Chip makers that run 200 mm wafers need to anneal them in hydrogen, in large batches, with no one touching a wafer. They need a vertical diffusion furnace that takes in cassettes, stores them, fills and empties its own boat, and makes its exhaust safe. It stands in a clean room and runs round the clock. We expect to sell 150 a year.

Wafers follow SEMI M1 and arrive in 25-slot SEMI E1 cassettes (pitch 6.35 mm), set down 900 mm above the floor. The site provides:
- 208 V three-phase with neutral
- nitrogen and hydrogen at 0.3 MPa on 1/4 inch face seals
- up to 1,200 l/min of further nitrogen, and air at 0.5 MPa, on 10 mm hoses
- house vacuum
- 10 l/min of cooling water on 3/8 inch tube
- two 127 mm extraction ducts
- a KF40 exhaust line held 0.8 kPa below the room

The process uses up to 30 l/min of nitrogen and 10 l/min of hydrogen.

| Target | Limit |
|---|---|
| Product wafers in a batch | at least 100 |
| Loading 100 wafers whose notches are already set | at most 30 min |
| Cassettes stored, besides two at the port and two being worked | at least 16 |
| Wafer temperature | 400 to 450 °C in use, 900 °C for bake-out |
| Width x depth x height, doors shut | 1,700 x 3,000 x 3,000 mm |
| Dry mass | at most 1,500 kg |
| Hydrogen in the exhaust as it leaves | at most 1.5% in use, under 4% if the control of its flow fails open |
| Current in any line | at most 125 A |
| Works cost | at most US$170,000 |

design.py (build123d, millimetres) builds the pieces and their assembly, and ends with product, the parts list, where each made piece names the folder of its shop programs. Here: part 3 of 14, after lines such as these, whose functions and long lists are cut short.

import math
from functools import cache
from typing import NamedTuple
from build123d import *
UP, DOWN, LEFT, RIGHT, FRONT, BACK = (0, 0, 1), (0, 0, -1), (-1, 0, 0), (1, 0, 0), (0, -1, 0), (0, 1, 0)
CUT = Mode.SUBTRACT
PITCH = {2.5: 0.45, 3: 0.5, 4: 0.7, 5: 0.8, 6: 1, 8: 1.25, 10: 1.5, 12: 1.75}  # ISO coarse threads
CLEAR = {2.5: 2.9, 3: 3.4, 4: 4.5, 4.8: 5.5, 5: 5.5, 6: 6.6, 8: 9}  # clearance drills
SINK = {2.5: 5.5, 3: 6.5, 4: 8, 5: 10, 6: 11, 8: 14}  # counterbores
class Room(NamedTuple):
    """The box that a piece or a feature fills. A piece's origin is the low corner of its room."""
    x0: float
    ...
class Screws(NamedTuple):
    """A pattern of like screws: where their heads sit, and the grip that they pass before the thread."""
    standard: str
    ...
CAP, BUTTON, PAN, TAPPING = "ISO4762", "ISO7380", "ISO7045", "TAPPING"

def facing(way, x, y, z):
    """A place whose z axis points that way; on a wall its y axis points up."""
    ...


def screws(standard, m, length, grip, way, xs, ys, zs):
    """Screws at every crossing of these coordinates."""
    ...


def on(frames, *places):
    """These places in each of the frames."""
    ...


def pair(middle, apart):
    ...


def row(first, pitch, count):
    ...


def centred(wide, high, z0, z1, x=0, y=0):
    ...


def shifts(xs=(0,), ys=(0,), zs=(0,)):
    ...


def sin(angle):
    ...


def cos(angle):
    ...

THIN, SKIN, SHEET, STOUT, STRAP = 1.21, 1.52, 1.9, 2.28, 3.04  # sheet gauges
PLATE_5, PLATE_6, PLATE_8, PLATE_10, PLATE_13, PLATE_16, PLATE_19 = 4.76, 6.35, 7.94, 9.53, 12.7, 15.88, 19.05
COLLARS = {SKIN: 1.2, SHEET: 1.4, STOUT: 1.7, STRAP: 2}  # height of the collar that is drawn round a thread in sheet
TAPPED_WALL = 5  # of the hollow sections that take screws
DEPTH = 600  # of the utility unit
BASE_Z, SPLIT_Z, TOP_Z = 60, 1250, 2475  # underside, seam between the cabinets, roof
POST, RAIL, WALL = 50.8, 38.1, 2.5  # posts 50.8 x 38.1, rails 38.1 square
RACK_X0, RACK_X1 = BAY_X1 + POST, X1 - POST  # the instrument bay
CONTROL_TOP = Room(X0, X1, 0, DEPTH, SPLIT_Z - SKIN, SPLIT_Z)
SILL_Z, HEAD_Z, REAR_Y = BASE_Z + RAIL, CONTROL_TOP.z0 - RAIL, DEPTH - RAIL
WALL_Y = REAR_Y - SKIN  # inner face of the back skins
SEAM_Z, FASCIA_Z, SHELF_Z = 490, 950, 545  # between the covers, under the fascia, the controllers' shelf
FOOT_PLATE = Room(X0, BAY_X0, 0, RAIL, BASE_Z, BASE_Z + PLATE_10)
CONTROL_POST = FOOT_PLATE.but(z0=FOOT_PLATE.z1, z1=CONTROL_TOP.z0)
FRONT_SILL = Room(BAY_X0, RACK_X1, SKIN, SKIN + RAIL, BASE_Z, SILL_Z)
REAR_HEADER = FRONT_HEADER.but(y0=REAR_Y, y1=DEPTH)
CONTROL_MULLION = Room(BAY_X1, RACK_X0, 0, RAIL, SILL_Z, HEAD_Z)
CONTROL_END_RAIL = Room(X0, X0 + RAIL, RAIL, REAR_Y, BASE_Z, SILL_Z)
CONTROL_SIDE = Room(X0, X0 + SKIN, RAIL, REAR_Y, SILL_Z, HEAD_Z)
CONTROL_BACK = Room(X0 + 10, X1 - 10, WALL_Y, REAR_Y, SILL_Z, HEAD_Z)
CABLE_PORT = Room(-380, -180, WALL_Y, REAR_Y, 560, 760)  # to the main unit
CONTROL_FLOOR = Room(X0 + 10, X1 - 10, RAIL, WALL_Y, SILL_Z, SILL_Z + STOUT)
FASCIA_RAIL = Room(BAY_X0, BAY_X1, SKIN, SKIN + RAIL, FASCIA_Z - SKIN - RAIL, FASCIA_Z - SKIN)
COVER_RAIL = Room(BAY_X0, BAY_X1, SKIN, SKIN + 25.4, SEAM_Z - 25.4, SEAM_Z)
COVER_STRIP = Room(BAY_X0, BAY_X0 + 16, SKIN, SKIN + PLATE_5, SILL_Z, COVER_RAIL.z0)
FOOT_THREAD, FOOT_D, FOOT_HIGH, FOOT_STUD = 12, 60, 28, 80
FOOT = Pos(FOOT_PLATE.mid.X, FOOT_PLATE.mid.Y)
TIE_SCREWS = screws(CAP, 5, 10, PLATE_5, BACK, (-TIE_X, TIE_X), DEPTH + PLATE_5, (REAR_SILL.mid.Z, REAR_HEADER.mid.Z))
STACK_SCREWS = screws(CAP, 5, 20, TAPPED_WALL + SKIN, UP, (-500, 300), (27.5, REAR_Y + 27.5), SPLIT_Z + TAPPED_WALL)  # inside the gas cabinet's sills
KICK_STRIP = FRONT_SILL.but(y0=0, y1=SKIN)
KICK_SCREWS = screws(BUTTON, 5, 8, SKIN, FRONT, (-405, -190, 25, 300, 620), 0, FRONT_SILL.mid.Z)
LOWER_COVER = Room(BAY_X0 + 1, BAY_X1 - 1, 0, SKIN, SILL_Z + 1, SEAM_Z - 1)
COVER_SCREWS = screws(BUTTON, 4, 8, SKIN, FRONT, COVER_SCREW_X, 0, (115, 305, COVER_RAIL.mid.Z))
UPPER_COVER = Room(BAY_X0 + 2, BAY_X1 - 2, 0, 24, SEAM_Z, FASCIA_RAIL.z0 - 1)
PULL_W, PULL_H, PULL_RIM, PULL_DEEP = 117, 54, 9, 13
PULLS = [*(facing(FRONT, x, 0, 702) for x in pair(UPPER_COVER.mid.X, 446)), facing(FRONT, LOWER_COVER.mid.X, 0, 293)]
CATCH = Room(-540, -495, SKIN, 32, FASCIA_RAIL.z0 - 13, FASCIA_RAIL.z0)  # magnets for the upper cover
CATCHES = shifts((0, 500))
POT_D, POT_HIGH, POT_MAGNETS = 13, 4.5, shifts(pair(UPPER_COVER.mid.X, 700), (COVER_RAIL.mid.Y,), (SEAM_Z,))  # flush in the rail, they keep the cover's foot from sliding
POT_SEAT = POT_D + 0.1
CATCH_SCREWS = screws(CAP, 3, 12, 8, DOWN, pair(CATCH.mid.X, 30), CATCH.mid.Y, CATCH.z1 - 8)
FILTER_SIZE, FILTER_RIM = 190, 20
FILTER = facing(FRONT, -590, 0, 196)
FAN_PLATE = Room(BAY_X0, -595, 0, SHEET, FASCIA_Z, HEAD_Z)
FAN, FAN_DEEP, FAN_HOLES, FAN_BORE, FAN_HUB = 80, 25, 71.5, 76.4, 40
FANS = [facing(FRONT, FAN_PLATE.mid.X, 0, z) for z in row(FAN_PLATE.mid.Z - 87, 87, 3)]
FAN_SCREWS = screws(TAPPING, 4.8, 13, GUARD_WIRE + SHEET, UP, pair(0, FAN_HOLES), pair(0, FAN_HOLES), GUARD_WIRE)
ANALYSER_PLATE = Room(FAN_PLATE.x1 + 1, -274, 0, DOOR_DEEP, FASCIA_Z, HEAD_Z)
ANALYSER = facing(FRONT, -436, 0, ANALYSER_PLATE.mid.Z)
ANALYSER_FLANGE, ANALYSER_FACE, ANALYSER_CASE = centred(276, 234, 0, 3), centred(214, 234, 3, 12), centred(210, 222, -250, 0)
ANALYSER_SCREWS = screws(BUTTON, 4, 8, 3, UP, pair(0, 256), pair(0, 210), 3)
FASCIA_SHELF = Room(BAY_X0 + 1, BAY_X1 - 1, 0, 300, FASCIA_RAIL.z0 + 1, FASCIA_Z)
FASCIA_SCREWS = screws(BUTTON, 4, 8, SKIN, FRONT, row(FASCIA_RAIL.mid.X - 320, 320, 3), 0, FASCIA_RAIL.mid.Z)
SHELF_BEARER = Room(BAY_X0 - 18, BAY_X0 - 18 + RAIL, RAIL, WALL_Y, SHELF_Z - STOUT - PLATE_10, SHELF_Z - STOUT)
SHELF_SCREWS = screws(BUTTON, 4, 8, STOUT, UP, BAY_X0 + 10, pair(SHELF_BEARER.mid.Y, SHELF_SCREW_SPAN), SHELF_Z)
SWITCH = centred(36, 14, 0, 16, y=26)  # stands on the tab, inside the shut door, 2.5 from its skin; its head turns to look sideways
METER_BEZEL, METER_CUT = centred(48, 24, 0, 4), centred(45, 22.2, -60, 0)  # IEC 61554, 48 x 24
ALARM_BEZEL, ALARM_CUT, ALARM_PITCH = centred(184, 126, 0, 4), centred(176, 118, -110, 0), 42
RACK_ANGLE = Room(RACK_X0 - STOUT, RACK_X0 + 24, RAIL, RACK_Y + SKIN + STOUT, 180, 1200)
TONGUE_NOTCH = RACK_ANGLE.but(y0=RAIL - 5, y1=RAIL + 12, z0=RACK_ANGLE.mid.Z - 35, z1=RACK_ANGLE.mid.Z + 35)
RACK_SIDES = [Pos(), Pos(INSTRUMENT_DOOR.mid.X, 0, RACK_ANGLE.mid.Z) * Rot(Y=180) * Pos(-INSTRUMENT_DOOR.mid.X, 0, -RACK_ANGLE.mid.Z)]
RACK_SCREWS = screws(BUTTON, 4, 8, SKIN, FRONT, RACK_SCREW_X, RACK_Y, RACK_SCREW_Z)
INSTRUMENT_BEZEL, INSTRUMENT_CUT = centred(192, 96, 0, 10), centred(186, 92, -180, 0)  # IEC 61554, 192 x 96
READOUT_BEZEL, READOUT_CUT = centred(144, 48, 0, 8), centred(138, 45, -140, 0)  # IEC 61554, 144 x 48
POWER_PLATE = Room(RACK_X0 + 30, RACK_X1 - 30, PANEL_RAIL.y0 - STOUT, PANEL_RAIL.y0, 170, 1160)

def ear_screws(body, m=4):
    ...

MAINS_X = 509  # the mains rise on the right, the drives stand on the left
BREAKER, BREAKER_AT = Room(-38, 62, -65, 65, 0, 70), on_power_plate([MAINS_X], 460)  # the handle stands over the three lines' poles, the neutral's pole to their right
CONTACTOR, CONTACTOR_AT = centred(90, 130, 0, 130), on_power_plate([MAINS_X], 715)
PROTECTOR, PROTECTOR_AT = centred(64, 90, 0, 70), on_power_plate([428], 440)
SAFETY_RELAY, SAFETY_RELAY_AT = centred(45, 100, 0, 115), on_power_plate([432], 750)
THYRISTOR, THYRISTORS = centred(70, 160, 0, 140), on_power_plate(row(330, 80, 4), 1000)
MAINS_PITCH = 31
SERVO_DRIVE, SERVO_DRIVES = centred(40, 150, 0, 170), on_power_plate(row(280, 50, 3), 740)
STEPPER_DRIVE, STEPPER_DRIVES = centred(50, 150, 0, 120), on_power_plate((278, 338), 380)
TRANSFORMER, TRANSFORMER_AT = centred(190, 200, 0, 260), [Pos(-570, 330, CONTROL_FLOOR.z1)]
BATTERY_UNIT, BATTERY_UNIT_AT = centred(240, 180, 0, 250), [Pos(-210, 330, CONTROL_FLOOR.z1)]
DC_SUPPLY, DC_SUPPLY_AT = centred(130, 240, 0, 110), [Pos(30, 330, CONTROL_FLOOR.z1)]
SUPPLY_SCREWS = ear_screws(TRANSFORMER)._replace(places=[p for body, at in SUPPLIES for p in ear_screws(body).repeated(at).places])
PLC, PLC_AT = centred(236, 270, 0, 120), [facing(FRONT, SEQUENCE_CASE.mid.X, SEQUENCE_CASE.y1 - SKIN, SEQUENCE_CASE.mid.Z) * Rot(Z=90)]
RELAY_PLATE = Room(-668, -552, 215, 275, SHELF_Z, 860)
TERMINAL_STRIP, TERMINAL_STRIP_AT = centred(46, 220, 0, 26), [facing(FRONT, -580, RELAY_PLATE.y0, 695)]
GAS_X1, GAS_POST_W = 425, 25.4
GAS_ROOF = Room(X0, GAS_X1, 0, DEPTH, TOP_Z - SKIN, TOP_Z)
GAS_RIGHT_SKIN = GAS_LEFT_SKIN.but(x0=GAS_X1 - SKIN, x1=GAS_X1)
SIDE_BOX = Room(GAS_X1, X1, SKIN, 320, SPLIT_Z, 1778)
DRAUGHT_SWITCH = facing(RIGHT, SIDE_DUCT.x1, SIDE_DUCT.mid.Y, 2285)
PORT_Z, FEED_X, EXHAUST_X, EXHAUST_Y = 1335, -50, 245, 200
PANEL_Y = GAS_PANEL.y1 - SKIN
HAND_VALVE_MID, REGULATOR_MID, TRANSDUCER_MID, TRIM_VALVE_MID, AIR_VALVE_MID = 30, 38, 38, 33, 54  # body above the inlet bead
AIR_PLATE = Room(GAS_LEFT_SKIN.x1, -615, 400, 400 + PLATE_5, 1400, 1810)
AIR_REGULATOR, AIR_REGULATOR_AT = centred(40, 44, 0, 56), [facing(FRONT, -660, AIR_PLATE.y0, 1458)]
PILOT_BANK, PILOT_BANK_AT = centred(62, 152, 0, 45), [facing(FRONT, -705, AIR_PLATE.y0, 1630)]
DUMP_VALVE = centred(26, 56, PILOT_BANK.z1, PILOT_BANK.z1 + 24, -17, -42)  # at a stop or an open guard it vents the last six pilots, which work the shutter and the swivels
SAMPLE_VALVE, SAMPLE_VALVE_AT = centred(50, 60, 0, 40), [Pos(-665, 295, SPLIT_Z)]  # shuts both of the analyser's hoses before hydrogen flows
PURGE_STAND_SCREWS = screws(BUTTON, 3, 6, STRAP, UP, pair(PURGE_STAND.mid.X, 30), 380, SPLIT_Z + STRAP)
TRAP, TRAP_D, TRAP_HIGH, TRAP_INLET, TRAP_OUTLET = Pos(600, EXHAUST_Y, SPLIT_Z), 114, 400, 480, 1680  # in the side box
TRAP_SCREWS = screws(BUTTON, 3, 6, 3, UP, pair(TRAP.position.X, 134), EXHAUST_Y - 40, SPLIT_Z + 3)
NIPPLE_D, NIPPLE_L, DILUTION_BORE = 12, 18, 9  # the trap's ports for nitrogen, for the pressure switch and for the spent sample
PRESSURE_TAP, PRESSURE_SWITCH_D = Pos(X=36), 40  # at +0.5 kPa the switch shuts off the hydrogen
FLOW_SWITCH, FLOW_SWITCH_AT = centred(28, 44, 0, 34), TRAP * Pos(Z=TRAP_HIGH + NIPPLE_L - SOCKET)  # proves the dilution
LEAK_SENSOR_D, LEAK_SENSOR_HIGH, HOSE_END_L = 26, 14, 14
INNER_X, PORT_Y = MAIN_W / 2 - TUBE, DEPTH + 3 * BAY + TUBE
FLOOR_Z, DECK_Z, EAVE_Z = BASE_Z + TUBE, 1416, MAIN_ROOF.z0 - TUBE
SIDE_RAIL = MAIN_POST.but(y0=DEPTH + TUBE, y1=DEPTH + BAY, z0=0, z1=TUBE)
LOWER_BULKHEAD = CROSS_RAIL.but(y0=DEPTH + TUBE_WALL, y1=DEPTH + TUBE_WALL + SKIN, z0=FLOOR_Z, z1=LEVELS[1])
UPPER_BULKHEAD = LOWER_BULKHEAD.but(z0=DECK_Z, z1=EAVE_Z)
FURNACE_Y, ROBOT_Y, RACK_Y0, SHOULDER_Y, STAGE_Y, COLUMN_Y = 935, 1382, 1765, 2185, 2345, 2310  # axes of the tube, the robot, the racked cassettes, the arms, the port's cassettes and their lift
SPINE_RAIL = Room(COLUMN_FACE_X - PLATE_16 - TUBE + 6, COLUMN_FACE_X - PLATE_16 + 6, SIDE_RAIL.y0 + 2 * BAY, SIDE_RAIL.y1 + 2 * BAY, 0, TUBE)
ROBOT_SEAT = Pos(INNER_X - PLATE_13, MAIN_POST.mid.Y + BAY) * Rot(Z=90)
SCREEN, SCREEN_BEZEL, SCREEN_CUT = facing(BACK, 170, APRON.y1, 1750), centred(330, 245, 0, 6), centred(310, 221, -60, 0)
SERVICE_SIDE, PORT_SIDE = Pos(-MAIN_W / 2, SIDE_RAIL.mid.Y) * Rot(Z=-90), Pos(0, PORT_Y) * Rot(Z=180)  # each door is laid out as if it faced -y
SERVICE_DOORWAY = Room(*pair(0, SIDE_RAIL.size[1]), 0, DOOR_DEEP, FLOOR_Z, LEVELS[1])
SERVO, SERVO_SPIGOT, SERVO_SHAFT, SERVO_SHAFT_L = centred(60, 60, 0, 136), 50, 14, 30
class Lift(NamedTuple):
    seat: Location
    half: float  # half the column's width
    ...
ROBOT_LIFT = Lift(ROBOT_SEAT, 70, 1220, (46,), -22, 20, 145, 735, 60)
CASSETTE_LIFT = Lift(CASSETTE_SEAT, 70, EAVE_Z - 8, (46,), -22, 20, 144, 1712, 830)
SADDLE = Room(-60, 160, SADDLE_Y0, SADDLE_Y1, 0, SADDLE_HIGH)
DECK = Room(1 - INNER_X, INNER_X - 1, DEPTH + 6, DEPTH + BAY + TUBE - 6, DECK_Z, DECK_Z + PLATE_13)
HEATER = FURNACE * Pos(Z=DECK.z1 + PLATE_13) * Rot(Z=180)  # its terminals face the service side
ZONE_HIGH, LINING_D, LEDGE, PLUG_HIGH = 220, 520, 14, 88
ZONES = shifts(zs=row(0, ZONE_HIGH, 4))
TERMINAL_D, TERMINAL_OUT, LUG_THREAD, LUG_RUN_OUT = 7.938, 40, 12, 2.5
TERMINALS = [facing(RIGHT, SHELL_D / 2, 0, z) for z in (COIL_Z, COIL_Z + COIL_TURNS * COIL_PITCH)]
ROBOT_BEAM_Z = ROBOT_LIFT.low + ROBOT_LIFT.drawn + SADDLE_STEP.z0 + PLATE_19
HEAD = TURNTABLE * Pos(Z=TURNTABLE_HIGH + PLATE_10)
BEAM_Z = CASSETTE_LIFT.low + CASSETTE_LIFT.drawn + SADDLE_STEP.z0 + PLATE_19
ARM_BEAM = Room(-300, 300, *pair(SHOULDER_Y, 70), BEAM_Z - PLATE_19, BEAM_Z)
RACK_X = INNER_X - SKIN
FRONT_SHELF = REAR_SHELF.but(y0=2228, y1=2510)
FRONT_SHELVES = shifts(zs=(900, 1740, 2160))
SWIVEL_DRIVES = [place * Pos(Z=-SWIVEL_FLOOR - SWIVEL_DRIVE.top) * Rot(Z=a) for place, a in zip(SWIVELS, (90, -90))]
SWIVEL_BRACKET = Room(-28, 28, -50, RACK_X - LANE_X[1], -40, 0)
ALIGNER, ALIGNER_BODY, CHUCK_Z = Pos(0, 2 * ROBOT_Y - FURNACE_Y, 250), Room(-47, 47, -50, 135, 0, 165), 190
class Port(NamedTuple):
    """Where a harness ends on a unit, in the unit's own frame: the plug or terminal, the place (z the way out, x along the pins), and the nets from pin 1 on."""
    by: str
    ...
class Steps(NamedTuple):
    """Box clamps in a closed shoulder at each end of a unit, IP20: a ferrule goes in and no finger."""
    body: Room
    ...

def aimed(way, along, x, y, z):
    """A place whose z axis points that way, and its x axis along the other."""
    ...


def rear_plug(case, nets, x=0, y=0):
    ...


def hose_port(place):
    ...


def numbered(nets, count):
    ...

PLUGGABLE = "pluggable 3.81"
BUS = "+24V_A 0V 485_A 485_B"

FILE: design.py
BREAKER_STEPS, PROTECTOR_STEPS, CONTACTOR_STEPS, THYRISTOR_STEPS = Steps(BREAKER, 4, 50, 8), Steps(PROTECTOR, 4, 50, 4), Steps(CONTACTOR, 3, 70, 8, 2), Steps(THYRISTOR, 2, 115, 6)
TRANSFORMER_STEPS, DC_STEPS = Steps(TRANSFORMER, 6, 240, 4), Steps(DC_SUPPLY, 6, 95, 4)
CONTACTOR_COIL = Port(PLUGGABLE, facing(BACK, -30, CONTACTOR.y1, 20), "HEAT 0V")
SAFETY_PORT = Port(PLUGGABLE, aimed(BACK, UP, 0, SAFETY_RELAY.y1, 40), "+24V_A RUN GUARDS SAFE STOP_A0 STOP_B0 STOP_A2 STOP_B2 BACKUP_LOOP1 BACKUP_LOOP2")
HOLD_NETS = "L1_X L2_X HOLD_X"  # live with the breaker off, and therefore orange
SAFETY_MAINS, SAFETY_RESET = (Port(PLUGGABLE, aimed(FRONT, UP, 0, SAFETY_RELAY.y0, z), nets) for z, nets in ((30, HOLD_NETS), (65, "RESET_OUT RESET_IN")))
BREAKER_RELEASE, BREAKER_RESET = (Port(PLUGGABLE, facing(RIGHT, BREAKER.x1, y, 25), nets) for y, nets in ((-20, HOLD_NETS), (20, "RESET_LINK RESET_IN")))
CONTACTOR_MIRROR = Port(PLUGGABLE, facing(RIGHT, CONTACTOR.x1, -25, 25), "RESET_OUT RESET_LINK")
BACKUP_STOP = Port(PLUGGABLE, facing(RIGHT, BATTERY_UNIT.x1, 60, 200), "BACKUP_LOOP1 BACKUP_LOOP2")
FIRING_PORTS = [Port(PLUGGABLE, Pos(0, -40, THYRISTOR.z1), f"FIRE{k}+ FIRE{k}-") for k in range(1, 5)]
COMMAND_PORT = Port(PLUGGABLE, aimed(BACK, UP, 0, SERVO_DRIVE.y1, 24), "+24V_C 0V CAN_H CAN_L SAFE")  # on every drive
SERVO_MAINS = Port(PLUGGABLE, aimed(FRONT, UP, 0, SERVO_DRIVE.y0, 24), "L2_S L3_S PE")
SERVO_NETS, STEPPER_NETS, ENCODER_NETS = "U# V# W# PE BRAKE#+ BRAKE#-", "A#+ A#- B#+ B#-", "+5V 0V_E ENC#_A ENC#_B"
FEEDBACK_NETS = "+5V_# 0V_# DATA#+ DATA#-"
HOME_NETS = {k: f"+24V_S{(k + 1) // 2} 0V_S{(k + 1) // 2} AXIS{k}_HOME" for k in range(1, 7)}  # the drivers give the sensors of each two axes a supply that is limited to 0.2 A
SERVO_OUTPUT = Port(PLUGGABLE, aimed(FRONT, UP, 0, SERVO_DRIVE.y0, 80), SERVO_NETS)
SERVO_FEEDBACK = Port(PLUGGABLE, aimed(FRONT, UP, 0, SERVO_DRIVE.y0, 120), FEEDBACK_NETS)
STEPPER_OUTPUT = Port("D-sub 25", aimed(BACK, UP, 0, STEPPER_DRIVE.y1, 80))
BACKUP_INLET = Port("C13", facing(LEFT, BATTERY_UNIT.x0, -50, 110), "100V_L 100V_N PE")
BACKUP_OUTLETS = [Port("C13", facing(BACK, x, BATTERY_UNIT.y1, 200), "UPS_L UPS_N PE") for x in (-90, 90)]
ANALYSER_INLET = Port("C13", facing(DOWN, -70, -70, ANALYSER_CASE.z0), "UPS_L UPS_N PE")
ANALYSER_CONTACT, ANALYSER_SAMPLE = rear_plug(ANALYSER_CASE, "+24V_A O2_LOW", 70, -50), hose_port(facing(DOWN, -70, 70, ANALYSER_CASE.z0 - 10))
ANALYSER_VENT = hose_port(facing(DOWN, -70, 25, ANALYSER_CASE.z0 - 10))
METER_PORT, ALARM_PORT = rear_plug(METER_CUT, BUS), rear_plug(ALARM_CUT, "+24V_A 0V H2_LEVEL H2_MOUTH NO_GAS", -50, 40)
CONTROLLER_PORT, OVERHEAT_PORT, READOUT_PORT = rear_plug(INSTRUMENT_CUT, BUS, -70, -30), rear_plug(INSTRUMENT_CUT, "+24V_A 0V COOL", -70, -30), rear_plug(READOUT_CUT, BUS, -50)
FIRING_OUTPUT = rear_plug(INSTRUMENT_CUT, numbered("FIRE#+ FIRE#-", 4), 60, 0)
PROFILE_INPUT, RECORDER_OUTPUT = (rear_plug(INSTRUMENT_CUT, numbered(nets, 5), 50, y) for nets, y in (("PROFILE#+ PROFILE#-", 30), ("RECORD#+ RECORD#-", -32)))
PROFILE_PLUGS = [Port("D-sub 15", aimed(way, UP, -305, LOWER_BULKHEAD.y1 + 10, 1255), PROFILE_INPUT.nets) for way in (LEFT, RIGHT)]  # an inline pair with thermocouple contacts, under the hood
CONTROL_INPUT, OVERHEAT_INPUT = (rear_plug(INSTRUMENT_CUT, numbered(nets, 4), -40, 30) for nets in ("TC#+ TC#-", "OT#+ OT#-"))
FLOW_NETS = "+24V_B 0V SET# FLOW# COM#"
PILOT_NETS = ["H2_VALVE" if k in (4, 8) else f"V{k}" for k in range(1, 15)]  # by station: the interlock board works both valves of the hydrogen stick, the controller the rest
VALVE_NETS = " ".join(net for net in PILOT_NETS if net != "H2_VALVE")
HANDLER_NETS = "+24V_B 0V +24V_B 0V +24V_B 0V +24V_B 0V HOST_A HOST_B FIELD_A FIELD_B GREEN AMBER RED BUZZER"
INTERLOCK_NETS = ("DOORS DRAUGHT NO_GAS O2_LOW SEALED WATER COOL RUN", "DOORS_OK DRAUGHT_OK NO_GAS_OK O2_LOW_OK SEALED_OK WATER_OK COOL_OK", "H2_CALL H2_VALVE HEAT_CALL HEAT SAMPLE_CALL SAMPLE", "+24V_A 0V")
PLC_CARDS = [Port(by, aimed(RIGHT, UP, PLC.x1, y, 78), nets) for y, (by, nets) in zip(row(112, -32, 8), (
    ("D-sub 25", HANDLER_NETS), ("D-sub 25", f"+24V_B 0V {VALVE_NETS}"), ("D-sub 25", numbered(FLOW_NETS, 4)), ("D-sub 15", numbered("P#+ P#-", 3)), ("D-sub 9", "485_A 485_B"),
    ("D-sub 9", "485_A 485_B"), ("D-sub 9", "CAN_H CAN_L"), ("D-sub 25", f"+24V_A +24V_B +24V_B 0V 0V 0V H2_CALL HEAT_CALL SAMPLE_CALL SAFE {INTERLOCK_NETS[1]}")))]
STRIP_PITCH, STRIP_NETS = 8.8, ["+24V_A"] * 5 + ["+24V_B"] * 3 + ["+24V_C"] + ["0V"] * 7 + "STOP_A1 STOP_A2 STOP_B1 STOP_B2 GUARDS SAFE SAFE H2_LEVEL".split()  # like poles are bridged
STRIP_ENTRIES = [[(x, y, TERMINAL_STRIP.z1) for x in (-15, -7, 12)] for y in row(STRIP_PITCH * (len(STRIP_NETS) - 1) / 2, -STRIP_PITCH, len(STRIP_NETS))]
FEEDTHROUGH = centred(60, 20, -10, 0)  # D-sub 25, a socket on each side
GAS_FEEDTHROUGHS = [Pos(x, y, SPLIT_Z) * Rot(Z=a) for x, y, a in ((-585, 525, 0), (-680, 525, 0), (110, 515, 90), (350, 120, 0))]  # flow controllers, valves, transducers, switches
MAIN_FEEDTHROUGH = facing(BACK, -220, LOWER_BULKHEAD.y1, 700)
FEEDTHROUGH_NETS = (numbered(FLOW_NETS, 4), f"+24V_B 0V 0V 0V 0V {VALVE_NETS} H2_VALVE H2_LEVEL SAMPLE SAFE", numbered("P#+ P#-", 3),
                    "+24V_B +24V_B +24V_B 0V 0V DOORS DRAUGHT WATER STOP_A0 STOP_A1 STOP_B0 STOP_B1 DOOR_LINK WATER_LINK DECK_DRY TRAY_DRY SUCTION DILUTED",
                    f"{HANDLER_NETS} SEALED GUARDS GUARD_LINK STOP_A1 STOP_A2 STOP_B1 STOP_B2 H2_MOUTH DECK_DRY")
SWITCH_LEADS = [Port("lead", facing(way, x, SWITCH.mid.Y, SWITCH.mid.Z)) for way, x in ((LEFT, SWITCH.x0), (RIGHT, SWITCH.x1))]
STOP_TERMINALS = [(x, y, -42) for x in (-5, 5) for y in (-5, 5)]
PILOT_PITCH, PILOT_LEAN = 10.5, -50
PILOT_PORTS = [hose_port(Pos(16, y, PILOT_BANK.z1 + 8)) for y in row(6.5 * PILOT_PITCH, -PILOT_PITCH, 14)]
PILOT_SOCKET, PILOT_INLET = Port("D-sub 15", aimed(FRONT, UP, -20, PILOT_BANK.y0, 23), " ".join([*PILOT_NETS, "0V"])), hose_port(facing(FRONT, 14, PILOT_BANK.y0 - 8, 30))
AIR_IN, AIR_OUT = hose_port(facing(FRONT, 10, AIR_REGULATOR.y0 - 8, 34)), hose_port(facing(BACK, -10, AIR_REGULATOR.y1 + 8, 34))
DUMP_LEAD, SAMPLE_LEAD = Port("lead", facing(FRONT, DUMP_VALVE.mid.X, DUMP_VALVE.y0, DUMP_VALVE.mid.Z)), Port("lead", facing(BACK, 10, SAMPLE_VALVE.y1, 28))
SAMPLE_PORTS = [hose_port(place) for place in shifts((13, -13), (-18, 18), (SAMPLE_VALVE.z1 + 8,))]  # from the filter, to the analyser, to the trap, from the analyser
TRAP_RETURN = hose_port(facing(LEFT, -TRAP_D / 2 - NIPPLE_L, 0, TRAP_HIGH / 2))
FLOW_SWITCH_IN, FLOW_SWITCH_PORT = hose_port(facing(BACK, 0, FLOW_SWITCH.y1 + 8, 22)), Port("M8 3", facing(FRONT, 0, FLOW_SWITCH.y0, 22))
LEAK_PORT = Port("M8 3", Pos(Z=LEAK_SENSOR_HIGH))
PRESSURE_PORT = Port("M8 4", facing(FRONT, 0, -PRESSURE_SWITCH_D / 2 - 4, 42))
AIR_VALVE_PORT, TRIM_VALVE_PORT = (hose_port(Pos(0, y, z) * Rot(Y=PILOT_LEAN) * Pos(Z=out)) for y, z, out in ((-44, AIR_VALVE_MID, 34), (-46, TRIM_VALVE_MID, 28)))
HOSE_UNIONS, UNION_HOLE, UNION_OUT = [facing(BACK, -635, REAR_Y, z) for z in (1345, 1295)], 20, 16  # compressed air and dilution nitrogen
MAIN_FITTING_D, MAIN_FITTING_BORE = 18, 7.5  # for hose 10 x 8
LIFT_MOTOR_PORTS = [Port("M17", facing(way, 16 * way[0], SERVO.y1 + 13, 106), SERVO_NETS) for way in (LEFT, RIGHT)]
LIFT_ENCODER_PORTS = [Port("M8 4", facing(way, 16 * way[0], SERVO.y1 + 13, 128), FEEDBACK_NETS) for way in (LEFT, RIGHT)]
FIELD_BUS = "+24V_B FIELD_A 0V FIELD_B"
ALIGNER_PORT, ALIGNER_VACUUM = Port("D-sub 9", facing(LEFT, ALIGNER_BODY.x0, 100, 40), FIELD_BUS), hose_port(facing(LEFT, ALIGNER_BODY.x0 - 8, 100, 15))
FIELD_BOX, FIELD_BOX_AT, VACUUM_WAY = centred(64, 124, 0, 45), [Pos(-95, 1392, BASE_Z)], 16  # the site's vacuum comes up through the floor
FIELD_NETS = {"shutter": "+24V_B SHUTTER_OPEN 0V SHUTTER_SHUT", "bus": FIELD_BUS, "swivel1": "+24V_B TURNED1 0V SQUARE1", "aligner": FIELD_BUS,
              "home1": "+24V_B 0V HOME1", "home2": "+24V_B 0V HOME2", "swivel2": "+24V_B TURNED2 0V SQUARE2", "home3": "+24V_B 0V HOME3",
              "seat1": "+24V_B SEATED1 0V SEATED2", "seat2": "+24V_B SEATED3 0V SEATED4"}
FIELD_PORTS = {name: Port(f"M8 {len(nets.split())}", place, nets) for (name, nets), place in zip(FIELD_NETS.items(), shifts((-16, 16), row(-48, 24, 5), (FIELD_BOX.z1,)))}
VACUUM_PORTS = [hose_port(facing(way, way[0] * (FIELD_BOX.x1 + 8), y, 22)) for way, y in ((RIGHT, 0), (RIGHT, 20), (LEFT, 20))]  # single fork, four forks, aligner
ARM_BOARD, ARM_BOARD_DROP = centred(88, 120, 0, 2.4), 52
ARM_BOARD_AT = facing(BACK, -130, ARM_BEAM.y0 - ARM_BOARD.z1, ARM_BEAM.mid.Z - ARM_BOARD_DROP)
ARM_BOARD_SCREWS = screws(CAP, 3, 8, ARM_BOARD.z1, DOWN, pair(0, 70), ARM_BOARD_DROP, 0)
ARM_HEADERS = [(-20, 20), (-20, 2), (22, 20), (22, 2)]  # both motors, both encoders and all sensors, the left arm, the right arm
ARM_MOTOR_NETS, ARM_ENCODER_NETS = ([nets.replace("#", k) for k in "56"] for nets in (STEPPER_NETS, ENCODER_NETS))
ARM_HOME_NETS = HOME_NETS[5], HOME_NETS[6]
HAND_NETS = [nets.replace("HOME", "LOADED") for nets in ARM_HOME_NETS]
ARM_SIGNAL_NETS = [f"{encoder} {home} {hand.split()[-1]}" for encoder, home, hand in zip(ARM_ENCODER_NETS, ARM_HOME_NETS, HAND_NETS)]
ARM_NETS = [" ".join(nets) for nets in (ARM_MOTOR_NETS, ARM_SIGNAL_NETS, *zip(ARM_MOTOR_NETS, ARM_SIGNAL_NETS))]
SCREEN_PORT, TOWER_PORT = Port("D-sub 9", aimed(RIGHT, BACK, SCREEN_CUT.x1, 0, -35), "+24V_B 0V HOST_A HOST_B"), Port("M8 5", facing(DOWN, 0, 0, 0), "0V GREEN AMBER RED BUZZER")
ROOF_FILTER_INLET = Port("C13", facing(DOWN, 110, -115, 4), "FAN_L FAN_N PE")
DRAUGHT_LEAD = 32  # beside the riser
DRAUGHT_PORT = hose_port(facing(DOWN, DRAUGHT_LEAD, 28, -10))
BOARD_HEADERS = [(-30, 72), (30, 72), (-30, -72), (30, -72)]  # one for each signal socket


def rotary_ports(rotary):
    return [hose_port(facing(FRONT, x, rotary.body.y0 - 8, rotary.body.mid.Z)) for x in pair(0, rotary.body.x1)]


def rotary_lead(rotary, way):
    """The lead of the two end switches, which lie in a groove of this flank."""
    return Port("lead", facing(way, way[0] * rotary.body.x1, rotary.body.y0 + 16, rotary.body.mid.Z))


# Ways through the walls
GLAND_HOLE, GLAND_NOSE, GROMMET_HOLE, GROMMET_BORE = 50, 26, 25, 18
MAINS_GLAND = Pos(MAINS_X + MAINS_PITCH, 495, CONTROL_FLOOR.z1)
CONDUIT_GLAND, HEATER_GLAND = (facing(BACK, x, LOWER_BULKHEAD.y1, z) for x, z in ((-280, 900), (-325, 1110)))
BACK_WINDOW = Room(-400, -230, WALL_Y, REAR_Y, 850, 1150)
AIR_WAY_X = -290
BULKHEAD_GROMMETS = [facing(BACK, x, LOWER_BULKHEAD.y1, z) for x, z in ((-375, 935), (-200, 590), (AIR_WAY_X, PORT_Z))]  # thermocouples, fan filters, air
PANEL_GROMMET, FLOOR_GROMMET = facing(FRONT, AIR_WAY_X, PANEL_Y, PORT_Z), Pos(-590, 330, SPLIT_Z)  # air, sample gas
SKIN_GROMMETS = [facing(RIGHT, GAS_X1, 120, SIDE_BOX.mid.Z), facing(LEFT, GAS_RIGHT_SKIN.x0, 88, 2240), facing(RIGHT, GAS_X1, 300, 1520),  # stop button, draught switch, dilution nitrogen and spent sample
                 facing(LEFT, GAS_RIGHT_SKIN.x0, *tuple((DRAUGHT_SWITCH * DRAUGHT_PORT.place).position)[1:])]  # draught hose
BACK_GROMMET = facing(FRONT, AIR_WAY_X, WALL_Y, PORT_Z)  # air
GROMMETS = [*BULKHEAD_GROMMETS, PANEL_GROMMET, FLOOR_GROMMET, *SKIN_GROMMETS, BACK_GROMMET]
PIPE_SEAL, PIPE_SEAL_HOLE, PIPE_SEAL_BORE = facing(BACK, EXHAUST_X, LOWER_BULKHEAD.y1, PORT_Z), 34, 24  # carries the exhaust pipe where it leaves the loading bay
DECK_WAY_Y, DECK_WAYS = 685, {"thermocouples": (-375, 24), "heater": (-325, 44), "leak": (-245, 14), "water up": (-200, 26), "water down": (200, 26), "elevator": (315, 30)}  # x, bore

HEATER_LUG_SCREWS = Screws(CAP, 5, 10, 0, on(on(on([HEATER], *ZONES), *TERMINALS), Pos(Z=TERMINAL_OUT)))
EARTH_SCREW = screws(CAP, 8, 25, 0, UP, -340, 790, DECK.z1)
FRAME_EARTH_SCREW = screws(CAP, 5, 10, 0, UP, 580, 29, SILL_Z)
EARTH_TAB_HIGH, EARTH_TABS = 12, {  # on the frame, then on the door or panel before live parts
    "Control mullion-1": facing(RIGHT, RACK_X0, 30, 300), "Instrument door-1": facing(BACK, RACK_X0 + 50, SKIN, 520),
    "Main post-2": SERVICE_SIDE * facing(RIGHT, SERVICE_DOORWAY.x0, 40, 340), "Service door-1": SERVICE_SIDE * facing(BACK, SERVICE_DOORWAY.x0 + 50, SKIN, 560),
    "Side rail-2": Pos(SIDE_RAIL.mid.X, 1200, DECK_Z), "Heater panel-1": facing(RIGHT, SIDE_RAIL.x0, 1200, 1660)}

# What the harnesses are tied to
LACING_W, LACING_OUT, LACING_FOOT = 12, 28, 22
LONG_BAR, TIE_LOOP = 980, 70
SKIN_BAR = aimed(LEFT, UP, GAS_RIGHT_SKIN.x0, 150, 1390)
TIE_LOOPS = {"door1": aimed(BACK, UP, 145, SKIN, 1100), "roof1": aimed(DOWN, LEFT, 355, 150, GAS_ROOF.z0), "roof2": aimed(DOWN, LEFT, 45, 150, GAS_ROOF.z0),
             "fan door1": SERVICE_SIDE * aimed(BACK, UP, SERVICE_DOORWAY.x0 + 60, SKIN, 1050), "fan hinge1": SERVICE_SIDE * aimed(RIGHT, UP, SERVICE_DOORWAY.x0, 38, 770)}
CLIP_BASE, CLIP_BORES = 2, {"Wide": 14, "Narrow": 6, "Cable": 10}
CLIPS = {size: [aimed(FRONT, along, x, WALL_Y, z) for z in zs]
         for size, (along, x, zs) in zip(CLIP_BORES, ((UP, -565, (1400, 1580, 1760)), (DOWN, -680, (1400, 1700, 1900)), (DOWN, 100, (1440, 1590))))}
RETURN_TAPES = [aimed(UP, RIGHT, x, 160, SPLIT_Z + 3) for x in row(-400, 290, 3)]  # the spent sample's hose on the gas cabinet's floor
CABLE_TRAY = Room(-295, -170, DEPTH + 25, 2055, FLOOR_Z, FLOOR_Z + 20)
LANES = {"air": -275, "drives": -248, "signals": -220, "fans": -192}
MAST = Room(0, 91, 0, 30, BASE_Z, 0)  # x runs from the rails that it is welded to, y out of its web
MAST_LANES, CHAIN_X = {"fans": 14, "signals": 24, "drives": 36}, 72
CHAIN, CHAIN_R, CHAIN_DROP, CHAIN_SPARE, ANCHOR_BORE = centred(28, 20, 0, 0), 48, 75, 15, 13  # its section and bend; its moving end under the beam's top
CHAIN_WALL = 1.5  # a dust-tight tube whose ribs let it bend one way
CHAIN_SPAN = STOUT + CHAIN.size[1] + 2 * CHAIN_R + 2  # from the mast's back to the beam's edge


class Feed(NamedTuple):
    """The mast and the hanging energy chain that serve a lift's beam."""
    lift: Lift
    mast: Location
    top: float
    beam: float  # its top, as drawn

    @property
    def fixed(self):
        """The chain's fixed end, in the mast's frame."""
        return Pos(CHAIN_X, STOUT + CHAIN.y1, self.beam - CHAIN_DROP - self.lift.drawn + self.lift.stroke / 2)

    @property
    def moving(self):
        return Pos(CHAIN_X, STOUT + CHAIN.y1 + 2 * CHAIN_R, self.beam - CHAIN_DROP)

    @property
    def bend_z(self):
        return self.beam - CHAIN_DROP - self.lift.drawn / 2 - CHAIN_SPARE

    @property
    def long(self):
        return self.lift.stroke / 2 + 2 * CHAIN_SPARE + math.pi * CHAIN_R


ROBOT_FEED = Feed(ROBOT_LIFT, Pos(INNER_X, ROBOT_SEAT.position.Y + SADDLE.x1 + CHAIN_SPAN) * Rot(Z=180), DECK_Z - 10, ROBOT_BEAM_Z)
CASSETTE_FEED = Feed(CASSETTE_LIFT, Pos(SPINE_RAIL.x1, ARM_BEAM.y0 - CHAIN_SPAN), EAVE_Z + 30, BEAM_Z)
FEEDS = (ROBOT_FEED, CASSETTE_FEED)
CHAIN_ENDS, ANCHORS = [feed.mast * feed.fixed for feed in FEEDS], [feed.mast * feed.moving for feed in FEEDS]
CHAIN_SCREW, ANCHOR_SCREW = screws(BUTTON, 4, 8, CHAIN_WALL, BACK, -9, CHAIN.y0 + CHAIN_WALL, 10), screws(BUTTON, 4, 8, 2, FRONT, 9, CHAIN.y1, CHAIN_DROP - PLATE_19 / 2)


def ties(name, way, along, xs, ys, zs, frame=Pos()):
    """Places of cable ties on a face that looks that way, numbered from 1."""
    xs, ys, zs = (v if isinstance(v, (list, tuple)) else [v] for v in (xs, ys, zs))
    return {f"{name}{k}": frame * aimed(way, along, *spot) for k, spot in enumerate(((x, y, z) for x in xs for y in ys for z in zs), 1)}


def mast_ties(name, feed, *above):
    end = feed.fixed.position.Z
    return ties(f"{name} mast", BACK, UP, MAST_LANES["drives"], STOUT, (220, (250 + end) / 2, end + 30, *above), feed.mast) | ties(f"{name} chain", BACK, DOWN, CHAIN_X, STOUT, end + 45, feed.mast)


TRUNK_Z, HEATER_WAY_Z = 1030, HEATER_GLAND.position.Z
SLOT_TIES = {  # through a pair of slots or holes
    "Control back skin-1": (ties("riser", FRONT, UP, 130, WALL_Y, (740, 955)) | ties("trunk", FRONT, LEFT, (30, -90, -210, -420), WALL_Y, TRUNK_Z) | ties("drop", FRONT, DOWN, -160, WALL_Y, 900)
                            | ties("heater way", FRONT, LEFT, (60, -130), WALL_Y, HEATER_WAY_Z) | ties("analyser way", FRONT, UP, -425, WALL_Y, (440, 790))
                            | ties("fan feed", FRONT, RIGHT, (-460, -260), WALL_Y, 250) | ties("fans up", FRONT, UP, -200, WALL_Y, 440) | ties("conduit", FRONT, LEFT, 100, WALL_Y, 570)
                            | ties("backup loop", FRONT, DOWN, 100, WALL_Y, 400)),
    "Control floor-1": ties("floor", UP, LEFT, row(300, -290, 4), 520, CONTROL_FLOOR.z1),
    "Power plate-1": (ties("neutral", FRONT, UP, 632, POWER_PLATE.y0, (450, 750, 1050)) | ties("plate side", FRONT, DOWN, 275, POWER_PLATE.y0, 950) | ties("plate", FRONT, RIGHT, 330, POWER_PLATE.y0, 885)
                      | ties("servo feed", FRONT, UP, 380, POWER_PLATE.y0, (400, 580)) | ties("stop across", FRONT, RIGHT, (470, 560), POWER_PLATE.y0, 615) | ties("stop down", FRONT, DOWN, 610, POWER_PLATE.y0, 550)),
    "Fascia shelf-1": (ties("shelf", UP, FRONT, 146, (280, 130), FASCIA_Z) | ties("fan way", UP, FRONT, -575, (270, 80), FASCIA_Z)
                       | ties("under shelf", DOWN, LEFT, (100, -100, -290), 280, FASCIA_Z - SKIN)),
    "Terminal plate-1": ties("fuses", BACK, UP, -625, RELAY_PLATE.y0 + SHEET, (660, 845)),
    "Gas panel-1": (ties("flow", FRONT, RIGHT, (-310, -135), PANEL_Y, 1845) | ties("pressure", FRONT, LEFT, (40, -120, -250, -330), PANEL_Y, 1685) | ties("air", FRONT, RIGHT, (-515, -355), PANEL_Y, PORT_Z)),
    "Air plate-1": ties("pilot", FRONT, UP, -660, AIR_PLATE.y0, 1795) | ties("main air", FRONT, DOWN, -700, AIR_PLATE.y0, 1440),
    "Lower bulkhead-1": (ties("main air down", BACK, DOWN, -250, LOWER_BULKHEAD.y1, 1180) | ties("main air low", BACK, DOWN, -335, LOWER_BULKHEAD.y1, (780, 300))
                         | ties("drives down", BACK, DOWN, -280, LOWER_BULKHEAD.y1, (600, 330)) | ties("signals down", BACK, DOWN, -235, LOWER_BULKHEAD.y1, (510, 280))
                         | ties("fans down", BACK, DOWN, LANES["fans"], LOWER_BULKHEAD.y1, (460, 240)) | ties("signals up", BACK, UP, -215, LOWER_BULKHEAD.y1, (840, 1220))
                         | ties("sealed way", BACK, RIGHT, (-100, 250), LOWER_BULKHEAD.y1, 1260) | ties("elevator way", BACK, RIGHT, (0, 220), LOWER_BULKHEAD.y1, 900)
                         | ties("elevator up", BACK, UP, DECK_WAYS["elevator"][0], LOWER_BULKHEAD.y1, 1100) | ties("probes low", BACK, UP, DECK_WAYS["thermocouples"][0], LOWER_BULKHEAD.y1, 1150)),
    "Upper bulkhead-1": (ties("zone", BACK, UP, DECK_WAYS["heater"][0], UPPER_BULKHEAD.y1, row(1590, ZONE_HIGH, 4)) | ties("probes", BACK, UP, DECK_WAYS["thermocouples"][0], UPPER_BULKHEAD.y1, row(1710, ZONE_HIGH, 3))
                         | ties("water", BACK, DOWN, DECK_WAYS["water down"][0], UPPER_BULKHEAD.y1, (2100, 1700))),
    "Cable tray-1": {name: place for lane, x in LANES.items() for name, place in ties(f"tray {lane}", UP, BACK, x, (780, 1120, 1440, 1740, 2035), FLOOR_Z + SKIN).items()},
    "Bay floor-1": ties("elevator home", UP, BACK, 280, 1190, BASE_Z),
    "Bay floor-2": (ties("bay", UP, RIGHT, (0, 240), 1510, BASE_Z) | ties("swivel way", UP, RIGHT, 40, 1620, BASE_Z) | ties("home way", UP, LEFT, (230, 10), 1344, BASE_Z)
                    | ties("field", UP, BACK, -140, (1560, 1690), BASE_Z) | ties("stand", UP, BACK, -80, 1830, BASE_Z) | ties("switch way", UP, RIGHT, 110, 1735, BASE_Z)),
    "Bay floor-3": ties("cassette home", UP, BACK, -110, 2150, BASE_Z) | ties("port floor", UP, FRONT, -330, 2400, BASE_Z),
    **{f"Swivel bracket-{k}": ties(f"{side} swivel", BACK, UP, drive.position.X, drive.position.Y + SWIVEL_BRACKET.x1, drive.position.Z - 28)
       for k, (side, drive) in enumerate(zip(("left", "right"), SWIVEL_DRIVES), 1)},
    "Robot mast-1": mast_ties("robot", ROBOT_FEED, 950, 1220),
    "Stocker mast-1": (mast_ties("stocker", CASSETTE_FEED, 1500, 1900, 2200) | ties("mast signals", BACK, UP, MAST_LANES["signals"], STOUT, row(260, 340, 7), CASSETTE_FEED.mast)
                       | ties("mast fans", BACK, UP, MAST_LANES["fans"], STOUT, row(200, 340, 7), CASSETTE_FEED.mast)),
    "Front rack wall-1": ties("wall top", LEFT, BACK, -INNER_X, (2175, 2340), 2400) | ties("wall", LEFT, DOWN, -INNER_X, 2485, (2280, 1880, 1630)),
    "Robot beam-1": ties("robot beam", DOWN, LEFT, 200, ROBOT_Y + 36, ROBOT_BEAM_Z - PLATE_19),
    "Head base-1": ties("head", UP, FRONT, 0, (-50, -95), 0, HEAD),
    "Arm beam-1": (ties("beam", DOWN, LEFT, -60, SHOULDER_Y, ARM_BEAM.z0) | ties("left beam", DOWN, RIGHT, -185, SHOULDER_Y + 12, ARM_BEAM.z0)
                   | ties("right beam", DOWN, LEFT, 160, SHOULDER_Y, ARM_BEAM.z0)),
}
PORT_TAPES = {"Front shelf-1": ties("port edge", BACK, LEFT, (270, 60, -140, -340), FRONT_SHELF.y1, FRONT_SHELVES[0].position.Z - 10),
              "Front rack wall-1": ties("port wall", RIGHT, DOWN, -RACK_X, 2500, (780, 480, 160))}
BAR_TIES = {  # round a bar
    "Long lacing bar-1": ties("skin", UP, RIGHT, (40, 240, 520, 780, 950), 0, LACING_OUT, SKIN_BAR),
    **{f"Tie loop-{k}": {name: loop * aimed(UP, RIGHT, TIE_LOOP / 2, 0, LACING_OUT)} for k, (name, loop) in enumerate(TIE_LOOPS.items(), 1)},
}


# Features that many pieces share; each acts on the part that is being built

def datum(room):
    """Features are placed by the layout's sizes, while the piece keeps its origin at its own corner."""
    return Locations(room.at.inverse())


def section_plane(axis, at):
    """The sketch plane across an axis; its own axes are the next two (x: y, z; y: z, x; z: x, y)."""
    return {"x": Plane.YZ, "y": Plane.ZX, "z": Plane.XY}[axis].offset(at)


def block(room, mode=Mode.ADD, r=0, axis="z"):
    """A block or a pocket, with the edges along the axis rounded by r."""
    k = "xyz".index(axis)
    u, v, mid = (k + 1) % 3, (k + 2) % 3, tuple(room.mid)
    with BuildPart(mode=Mode.PRIVATE) as feature:
        with BuildSketch(section_plane(axis, room[2 * k])), Locations((mid[u], mid[v])):
            RectangleRounded(room.size[u], room.size[v], r) if r else Rectangle(room.size[u], room.size[v])
        extrude(amount=room.size[k])
    add(feature.part, mode=mode)


def outline(points):
    """A face through the corners (u, v) or (u, v, radius)."""
    with BuildSketch(mode=Mode.PRIVATE) as sketch:
        with BuildLine():
            Polyline([p[:2] for p in points], close=True)
        make_face()
        for u, v, r in (p for p in points if len(p) == 3):
            fillet(sketch.vertices().sort_by_distance((u, v, 0))[0], r)
    return sketch.sketch


def prism(points, axis, start, end, mode=Mode.ADD):
    plane = section_plane(axis, start)
    add(extrude(plane * outline(points), end - start, dir=plane.z_dir, mode=Mode.PRIVATE), mode=mode)


def turned(profile, place=Pos(), mode=Mode.ADD):
    """A profile (r, z) revolved about the z axis of the place."""
    add(place * revolve(Plane.XZ * outline(profile), Axis.Z, mode=Mode.PRIVATE), mode=mode)


def barrel(d, z0, z1, *places, mode=Mode.ADD):
    """A cylinder along the z axis of each place."""
    with Locations(*[place * Pos(Z=(z0 + z1) / 2) for place in places or [Pos()]]):
        Cylinder(d / 2, abs(z1 - z0), mode=mode)


def bore(d, z0, z1, *places):
    barrel(d, z0, z1, *places, mode=CUT)


def hexagon(flats, z0, z1, place=Pos()):
    corners = [(flats / 2 / cos(30) * cos(a), flats / 2 / cos(30) * sin(a)) for a in range(0, 360, 60)]
    add(place * Pos(Z=z0) * extrude(outline(corners), z1 - z0, dir=UP, mode=Mode.PRIVATE))


def clearance(*patterns, sunk=0):
    """Clearance holes for screws, counterbored if their heads are sunk so deep."""
    for s in patterns:
        bore(CLEAR[s.m], -s.grip, 0, *s.places)
        if sunk:
            bore(SINK[s.m], 0, sunk, *s.places)


def tapped(*patterns, through=0):
    """Tapped holes: the thread runs two pitches past the screw's tip and the drill two more, or both go through so thick a wall."""
    for s in patterns:
        end = s.grip + through if through else s.length + 2 * PITCH[s.m]
        bore(s.m, -end, -s.grip, *s.places)
        if not through:
            bore(round(s.m - PITCH[s.m], 1), -end - 2 * PITCH[s.m], -end, *s.places)


def collared(t, *patterns):
    """Threads in sheet so thick, each in a collar that is drawn away from the screw's head."""
    for s in patterns:
        barrel(s.m + t, -s.grip - t - COLLARS[t], -s.grip - t, *s.places)
        tapped(s, through=t + COLLARS[t])


def box_tube(room, wall, corner=0):
    """A length of hollow section along the room's longest side."""
    axis = "xyz"[room.size.index(max(room.size))]
    block(room, r=corner or wall, axis=axis)
    block(room.grown(*(0 if a == axis else -wall for a in "xyz")), CUT)


def bent(points, t, axis, start, end):
    """Sheet bent along this middle line, with an inside radius of one thickness."""
    plane = section_plane(axis, start)
    path = [Vector(*p) for p in points]
    ways = [(b - a).normalized() for a, b in zip(path, path[1:])]
    sides = {1: [], -1: []}
    for point, before, after in zip(path, [ways[0], *ways], [*ways, ways[-1]]):
        mitre = Vector(UP).cross(before + after) * (t / 2 / (1 + before.dot(after)))
        turn = before.cross(after).Z
        for side, corners in sides.items():
            corner = point + mitre * side
            corners.append((corner.X, corner.Y, t if turn * side > 0 else 2 * t) if abs(turn) > 1e-6 else (corner.X, corner.Y))
    add(extrude(plane * outline(sides[1] + sides[-1][::-1]), end - start, dir=plane.z_dir, mode=Mode.PRIVATE))


def tray(room, t, face, flanges, short=0):
    """A sheet on one side of the room ("y0"), with flanges folded along other sides ("x0 x1") that stop short of its ends."""
    def inward(side, by):
        return getattr(room, side) + (by if side[1] == "0" else -by)

    rim = face[0] + "10"[int(face[1])]
    flat = room.but(**{side: inward(side, 2 * t) for side in flanges.split()}, **{rim: inward(face, t)})
    block(flat)
    for side in flanges.split():
        axis = next(a for a in "xyz" if a not in face + side)
        line = [(inward(side, 3 * t), inward(face, t / 2)), (inward(side, t / 2), inward(face, t / 2)), (inward(side, t / 2), getattr(room, rim))]
        line = line if axis + side[0] in "xyzx" else [p[::-1] for p in line]
        bent(line, t, axis, getattr(flat, axis + "0") + short, getattr(flat, axis + "1") - short)


def bent_tube(points, d, wall, radius):
    """A tube or rod through these corners, with its origin at the first."""
    points = [Vector(p) - Vector(points[0]) for p in points]
    with BuildPart() as tube:
        with BuildLine() as path:
            FilletPolyline(points, radius=radius) if len(points) > 2 else Line(points)
        with BuildSketch(Plane(points[0], z_dir=points[1])):
            Circle(d / 2)
            if wall:
                Circle(d / 2 - wall, mode=CUT)
        sweep(path=path.wire())
    return tube.part


def sockets(*ports):
    """The mouths that these plugs go into."""
    for port in ports:
        wide, high, deep, _ = port.size
        with Locations(port.place):
            bore(wide, -deep, 0) if wide == high else block(centred(wide, high, -deep, 0), CUT)
            block(centred(0.6 * wide, 2, -deep, -2))  # the contacts


def push_in(*ports, d=8, way=None):
    """Push-in fittings for hoses."""
    barrel(d, -12, 0, *(port.place for port in ports))
    bore(way or d / 2, -10, 0, *(port.place for port in ports))


def tie_slots(copy, thick, frame=Pos()):
    """Two slots for each cable tie, or two holes in a plate; the copy stands in this frame."""
    with Locations(*on(on([frame.inverse()], *SLOT_TIES[copy].values()), *shifts(ys=(-5, 5)))):
        block(centred(6, 3.5 if thick < STRAP else 4, -thick, 0), CUT) if thick < PLATE_5 else bore(5.5, -thick, 0)


def frame_member(room, wall, *patterns):
    """A sawn hollow section; one that is tapped for screws is cold-drawn, with a thick wall and the same corners."""
    with BuildPart() as member, datum(room):
        box_tube(room, TAPPED_WALL if patterns else wall, wall)
        tapped(*patterns, through=TAPPED_WALL)
    return member.part


def flat_plate(room, holes=(), threads=()):
    """A rectangle of sheet or plate with clearance holes and tapped holes."""
    with BuildPart() as plate, datum(room):
        block(room)
        clearance(*holes)
        tapped(*threads, through=min(room.size))
    return plate.part


@cache
def make_screw(standard, m, length):
    head, high = {CAP: ({2.5: 4.5, 3: 5.5, 4: 7, 5: 8.5, 6: 10, 8: 13}.get(m), m), BUTTON: (1.9 * m, 0.55 * m), PAN: (1.87 * m, 0.78 * m), TAPPING: (1.9 * m, 0.83 * m)}[standard]
    crown = [(head / 2, 0.9 * high), (0.45 * head, high)] if standard == CAP else [(head / 2, 0.25 * high), (0.42 * head, 0.65 * high), (0.25 * head, high)]
    with BuildPart() as screw:
        turned([(0, -length), (0.39 * m, -length), (m / 2, 0.12 * m - length), (m / 2, 0), (head / 2, 0), *crown, (0, high)])
        with BuildSketch(Plane.XY.offset(high)):
            if standard in (CAP, BUTTON):
                RegularPolygon((0.4 if standard == CAP else 0.31) * m, 6, major_radius=False)
            else:
                Rectangle(0.8 * m, 0.2 * m)
                Rectangle(0.2 * m, 0.8 * m)
        extrude(amount=-0.55 * high, mode=CUT)
    return screw.part


# Control cabinet

def make_control_post():
    return frame_member(CONTROL_POST, WALL)


def make_foot_plate():
    with BuildPart() as plate, datum(FOOT_PLATE):
        block(FOOT_PLATE, r=WALL)
        bore(FOOT_THREAD, FOOT_PLATE.z0, FOOT_PLATE.z1, FOOT)
    return plate.part


def make_front_sill():
    return frame_member(FRONT_SILL, WALL, KICK_SCREWS, FRAME_EARTH_SCREW)


def make_control_rail():
    """Both headers and the rear sill are drilled alike."""
    return frame_member(REAR_HEADER, WALL, STACK_SCREWS, TIE_SCREWS)


def make_control_mullion():
    return frame_member(CONTROL_MULLION, WALL)


def make_control_end_rail():
    return frame_member(CONTROL_END_RAIL, WALL)


def make_fascia_rail():
    return frame_member(FASCIA_RAIL, WALL, FASCIA_SCREWS, CATCH_SCREWS.repeated(CATCHES))


def make_cover_rail():
    with BuildPart() as rail, datum(COVER_RAIL):
        box_tube(COVER_RAIL, TAPPED_WALL, WALL)
        tapped(COVER_SCREWS, through=TAPPED_WALL)
        bore(POT_SEAT, -TAPPED_WALL, 0, *POT_MAGNETS)
    return rail.part


def make_cover_strip():
    return flat_plate(COVER_STRIP, threads=[COVER_SCREWS])


def make_shelf_bearer():
    return flat_plate(SHELF_BEARER, threads=[SHELF_SCREWS])


def make_control_side_skin():
    return flat_plate(CONTROL_SIDE)


def make_control_back_skin():
    with BuildPart() as skin, datum(CONTROL_BACK):
        block(CONTROL_BACK)
        block(CABLE_PORT, CUT, 15, "y")
        block(BACK_WINDOW, CUT, 15, "y")
        tie_slots("Control back skin-1", SKIN)
    return skin.part


def make_control_floor():
    with BuildPart() as floor, datum(CONTROL_FLOOR):
        block(CONTROL_FLOOR)
        collared(STOUT, SUPPLY_SCREWS)
        bore(GLAND_HOLE, -STOUT, 0, MAINS_GLAND)
        tie_slots("Control floor-1", STOUT)
    return floor.part


def make_control_top():
    with BuildPart() as top, datum(CONTROL_TOP):
        block(CONTROL_TOP)
        clearance(STACK_SCREWS)
        collared(SKIN, TRAP_SCREWS, PURGE_STAND_SCREWS, ear_screws(SAMPLE_VALVE, 3).repeated(SAMPLE_VALVE_AT))
        bore(GROMMET_HOLE, -SKIN, 0, FLOOR_GROMMET)
        with Locations(*GAS_FEEDTHROUGHS):
            block(FEEDTHROUGH, CUT)
    return top.part


def make_fan_plate():
    with BuildPart() as plate, datum(FAN_PLATE):
        block(FAN_PLATE)
        bore(FAN_BORE, -SHEET, 0, *FANS)
        clearance(FAN_SCREWS.repeated(FANS))
    return plate.part


def make_analyser_plate():
    with BuildPart() as plate, datum(ANALYSER_PLATE):
        tray(ANALYSER_PLATE, STOUT, "y0", "x0 x1")  # the right flange keeps the monitor door's latch
        with Locations(ANALYSER):
            block(ANALYSER_CASE.grown(1, 1), CUT)
            collared(STOUT, ANALYSER_SCREWS)
    return plate.part


def make_rack_angle():
    with BuildPart() as angle, datum(RACK_ANGLE):
        tray(RACK_ANGLE, STOUT, "y1", "x0")
        block(TONGUE_NOTCH, CUT)
        collared(STOUT, RACK_SCREWS.repeated(RACK_SIDES).within(RACK_ANGLE))  # punched to serve on either side
    return angle.part


def make_kick_strip():
    return flat_plate(KICK_STRIP, holes=[KICK_SCREWS])


def make_fascia_shelf():
    with BuildPart() as shelf, datum(FASCIA_SHELF):
        tray(FASCIA_SHELF, SKIN, "z1", "y0")
        clearance(FASCIA_SCREWS)
        tie_slots("Fascia shelf-1", SKIN)
    return shelf.part


def make_lower_cover():
    with BuildPart() as cover, datum(LOWER_COVER):
        block(LOWER_COVER)
        clearance(COVER_SCREWS)
        with Locations(PULLS[2]):
            block(centred(PULL_W, PULL_H, -SKIN, 0).grown(-PULL_RIM, -PULL_RIM), CUT)
        with Locations(FILTER):
            block(centred(FILTER_SIZE, FILTER_SIZE, -SKIN, 0).grown(2 - FILTER_RIM, 2 - FILTER_RIM), CUT)
    return cover.part


def make_upper_cover():
    with BuildPart() as cover, datum(UPPER_COVER):
        tray(UPPER_COVER, SKIN, "y0", "x0 x1 z0")
        with Locations(*PULLS[:2]):
            block(centred(PULL_W, PULL_H, -SKIN, 0).grown(-PULL_RIM, -PULL_RIM), CUT)
    return cover.part


def barbs(body, sheet=SKIN):
    """Spring catches above and below a unit's body, which snap behind the sheet."""
    for y, out in ((body.y0, -1), (body.y1, 1)):
        prism([(y, -sheet), (y + 0.6 * out, -sheet), (y, -sheet - 4)], "x", body.x0 / 2, body.x1 / 2)


def make_flush_pull():
    dish = centred(PULL_W, PULL_H, -PULL_DEEP, 0).grown(-PULL_RIM, -PULL_RIM)
    with BuildPart() as pull:
        block(centred(PULL_W, PULL_H, 0, 2.5), r=3)
        chamfer(pull.edges().group_by(Axis.Z)[-1], 1.5)
        block(dish)
        block(dish.grown(-1.5, -1.5).but(z0=1.5 - PULL_DEEP, z1=2.5), CUT, 3)
        block(dish.but(y0=5, z0=0, z1=2.5))  # finger lip
        barbs(dish)
    return pull.part


def make_magnetic_catch():
    with BuildPart() as catch, datum(CATCH):
        block(CATCH)
        clearance(CATCH_SCREWS, sunk=CATCH.size[2])
    return catch.part


def make_pot_magnet():
    with BuildPart() as magnet:
        barrel(POT_D, -POT_HIGH, 0)
    return magnet.part
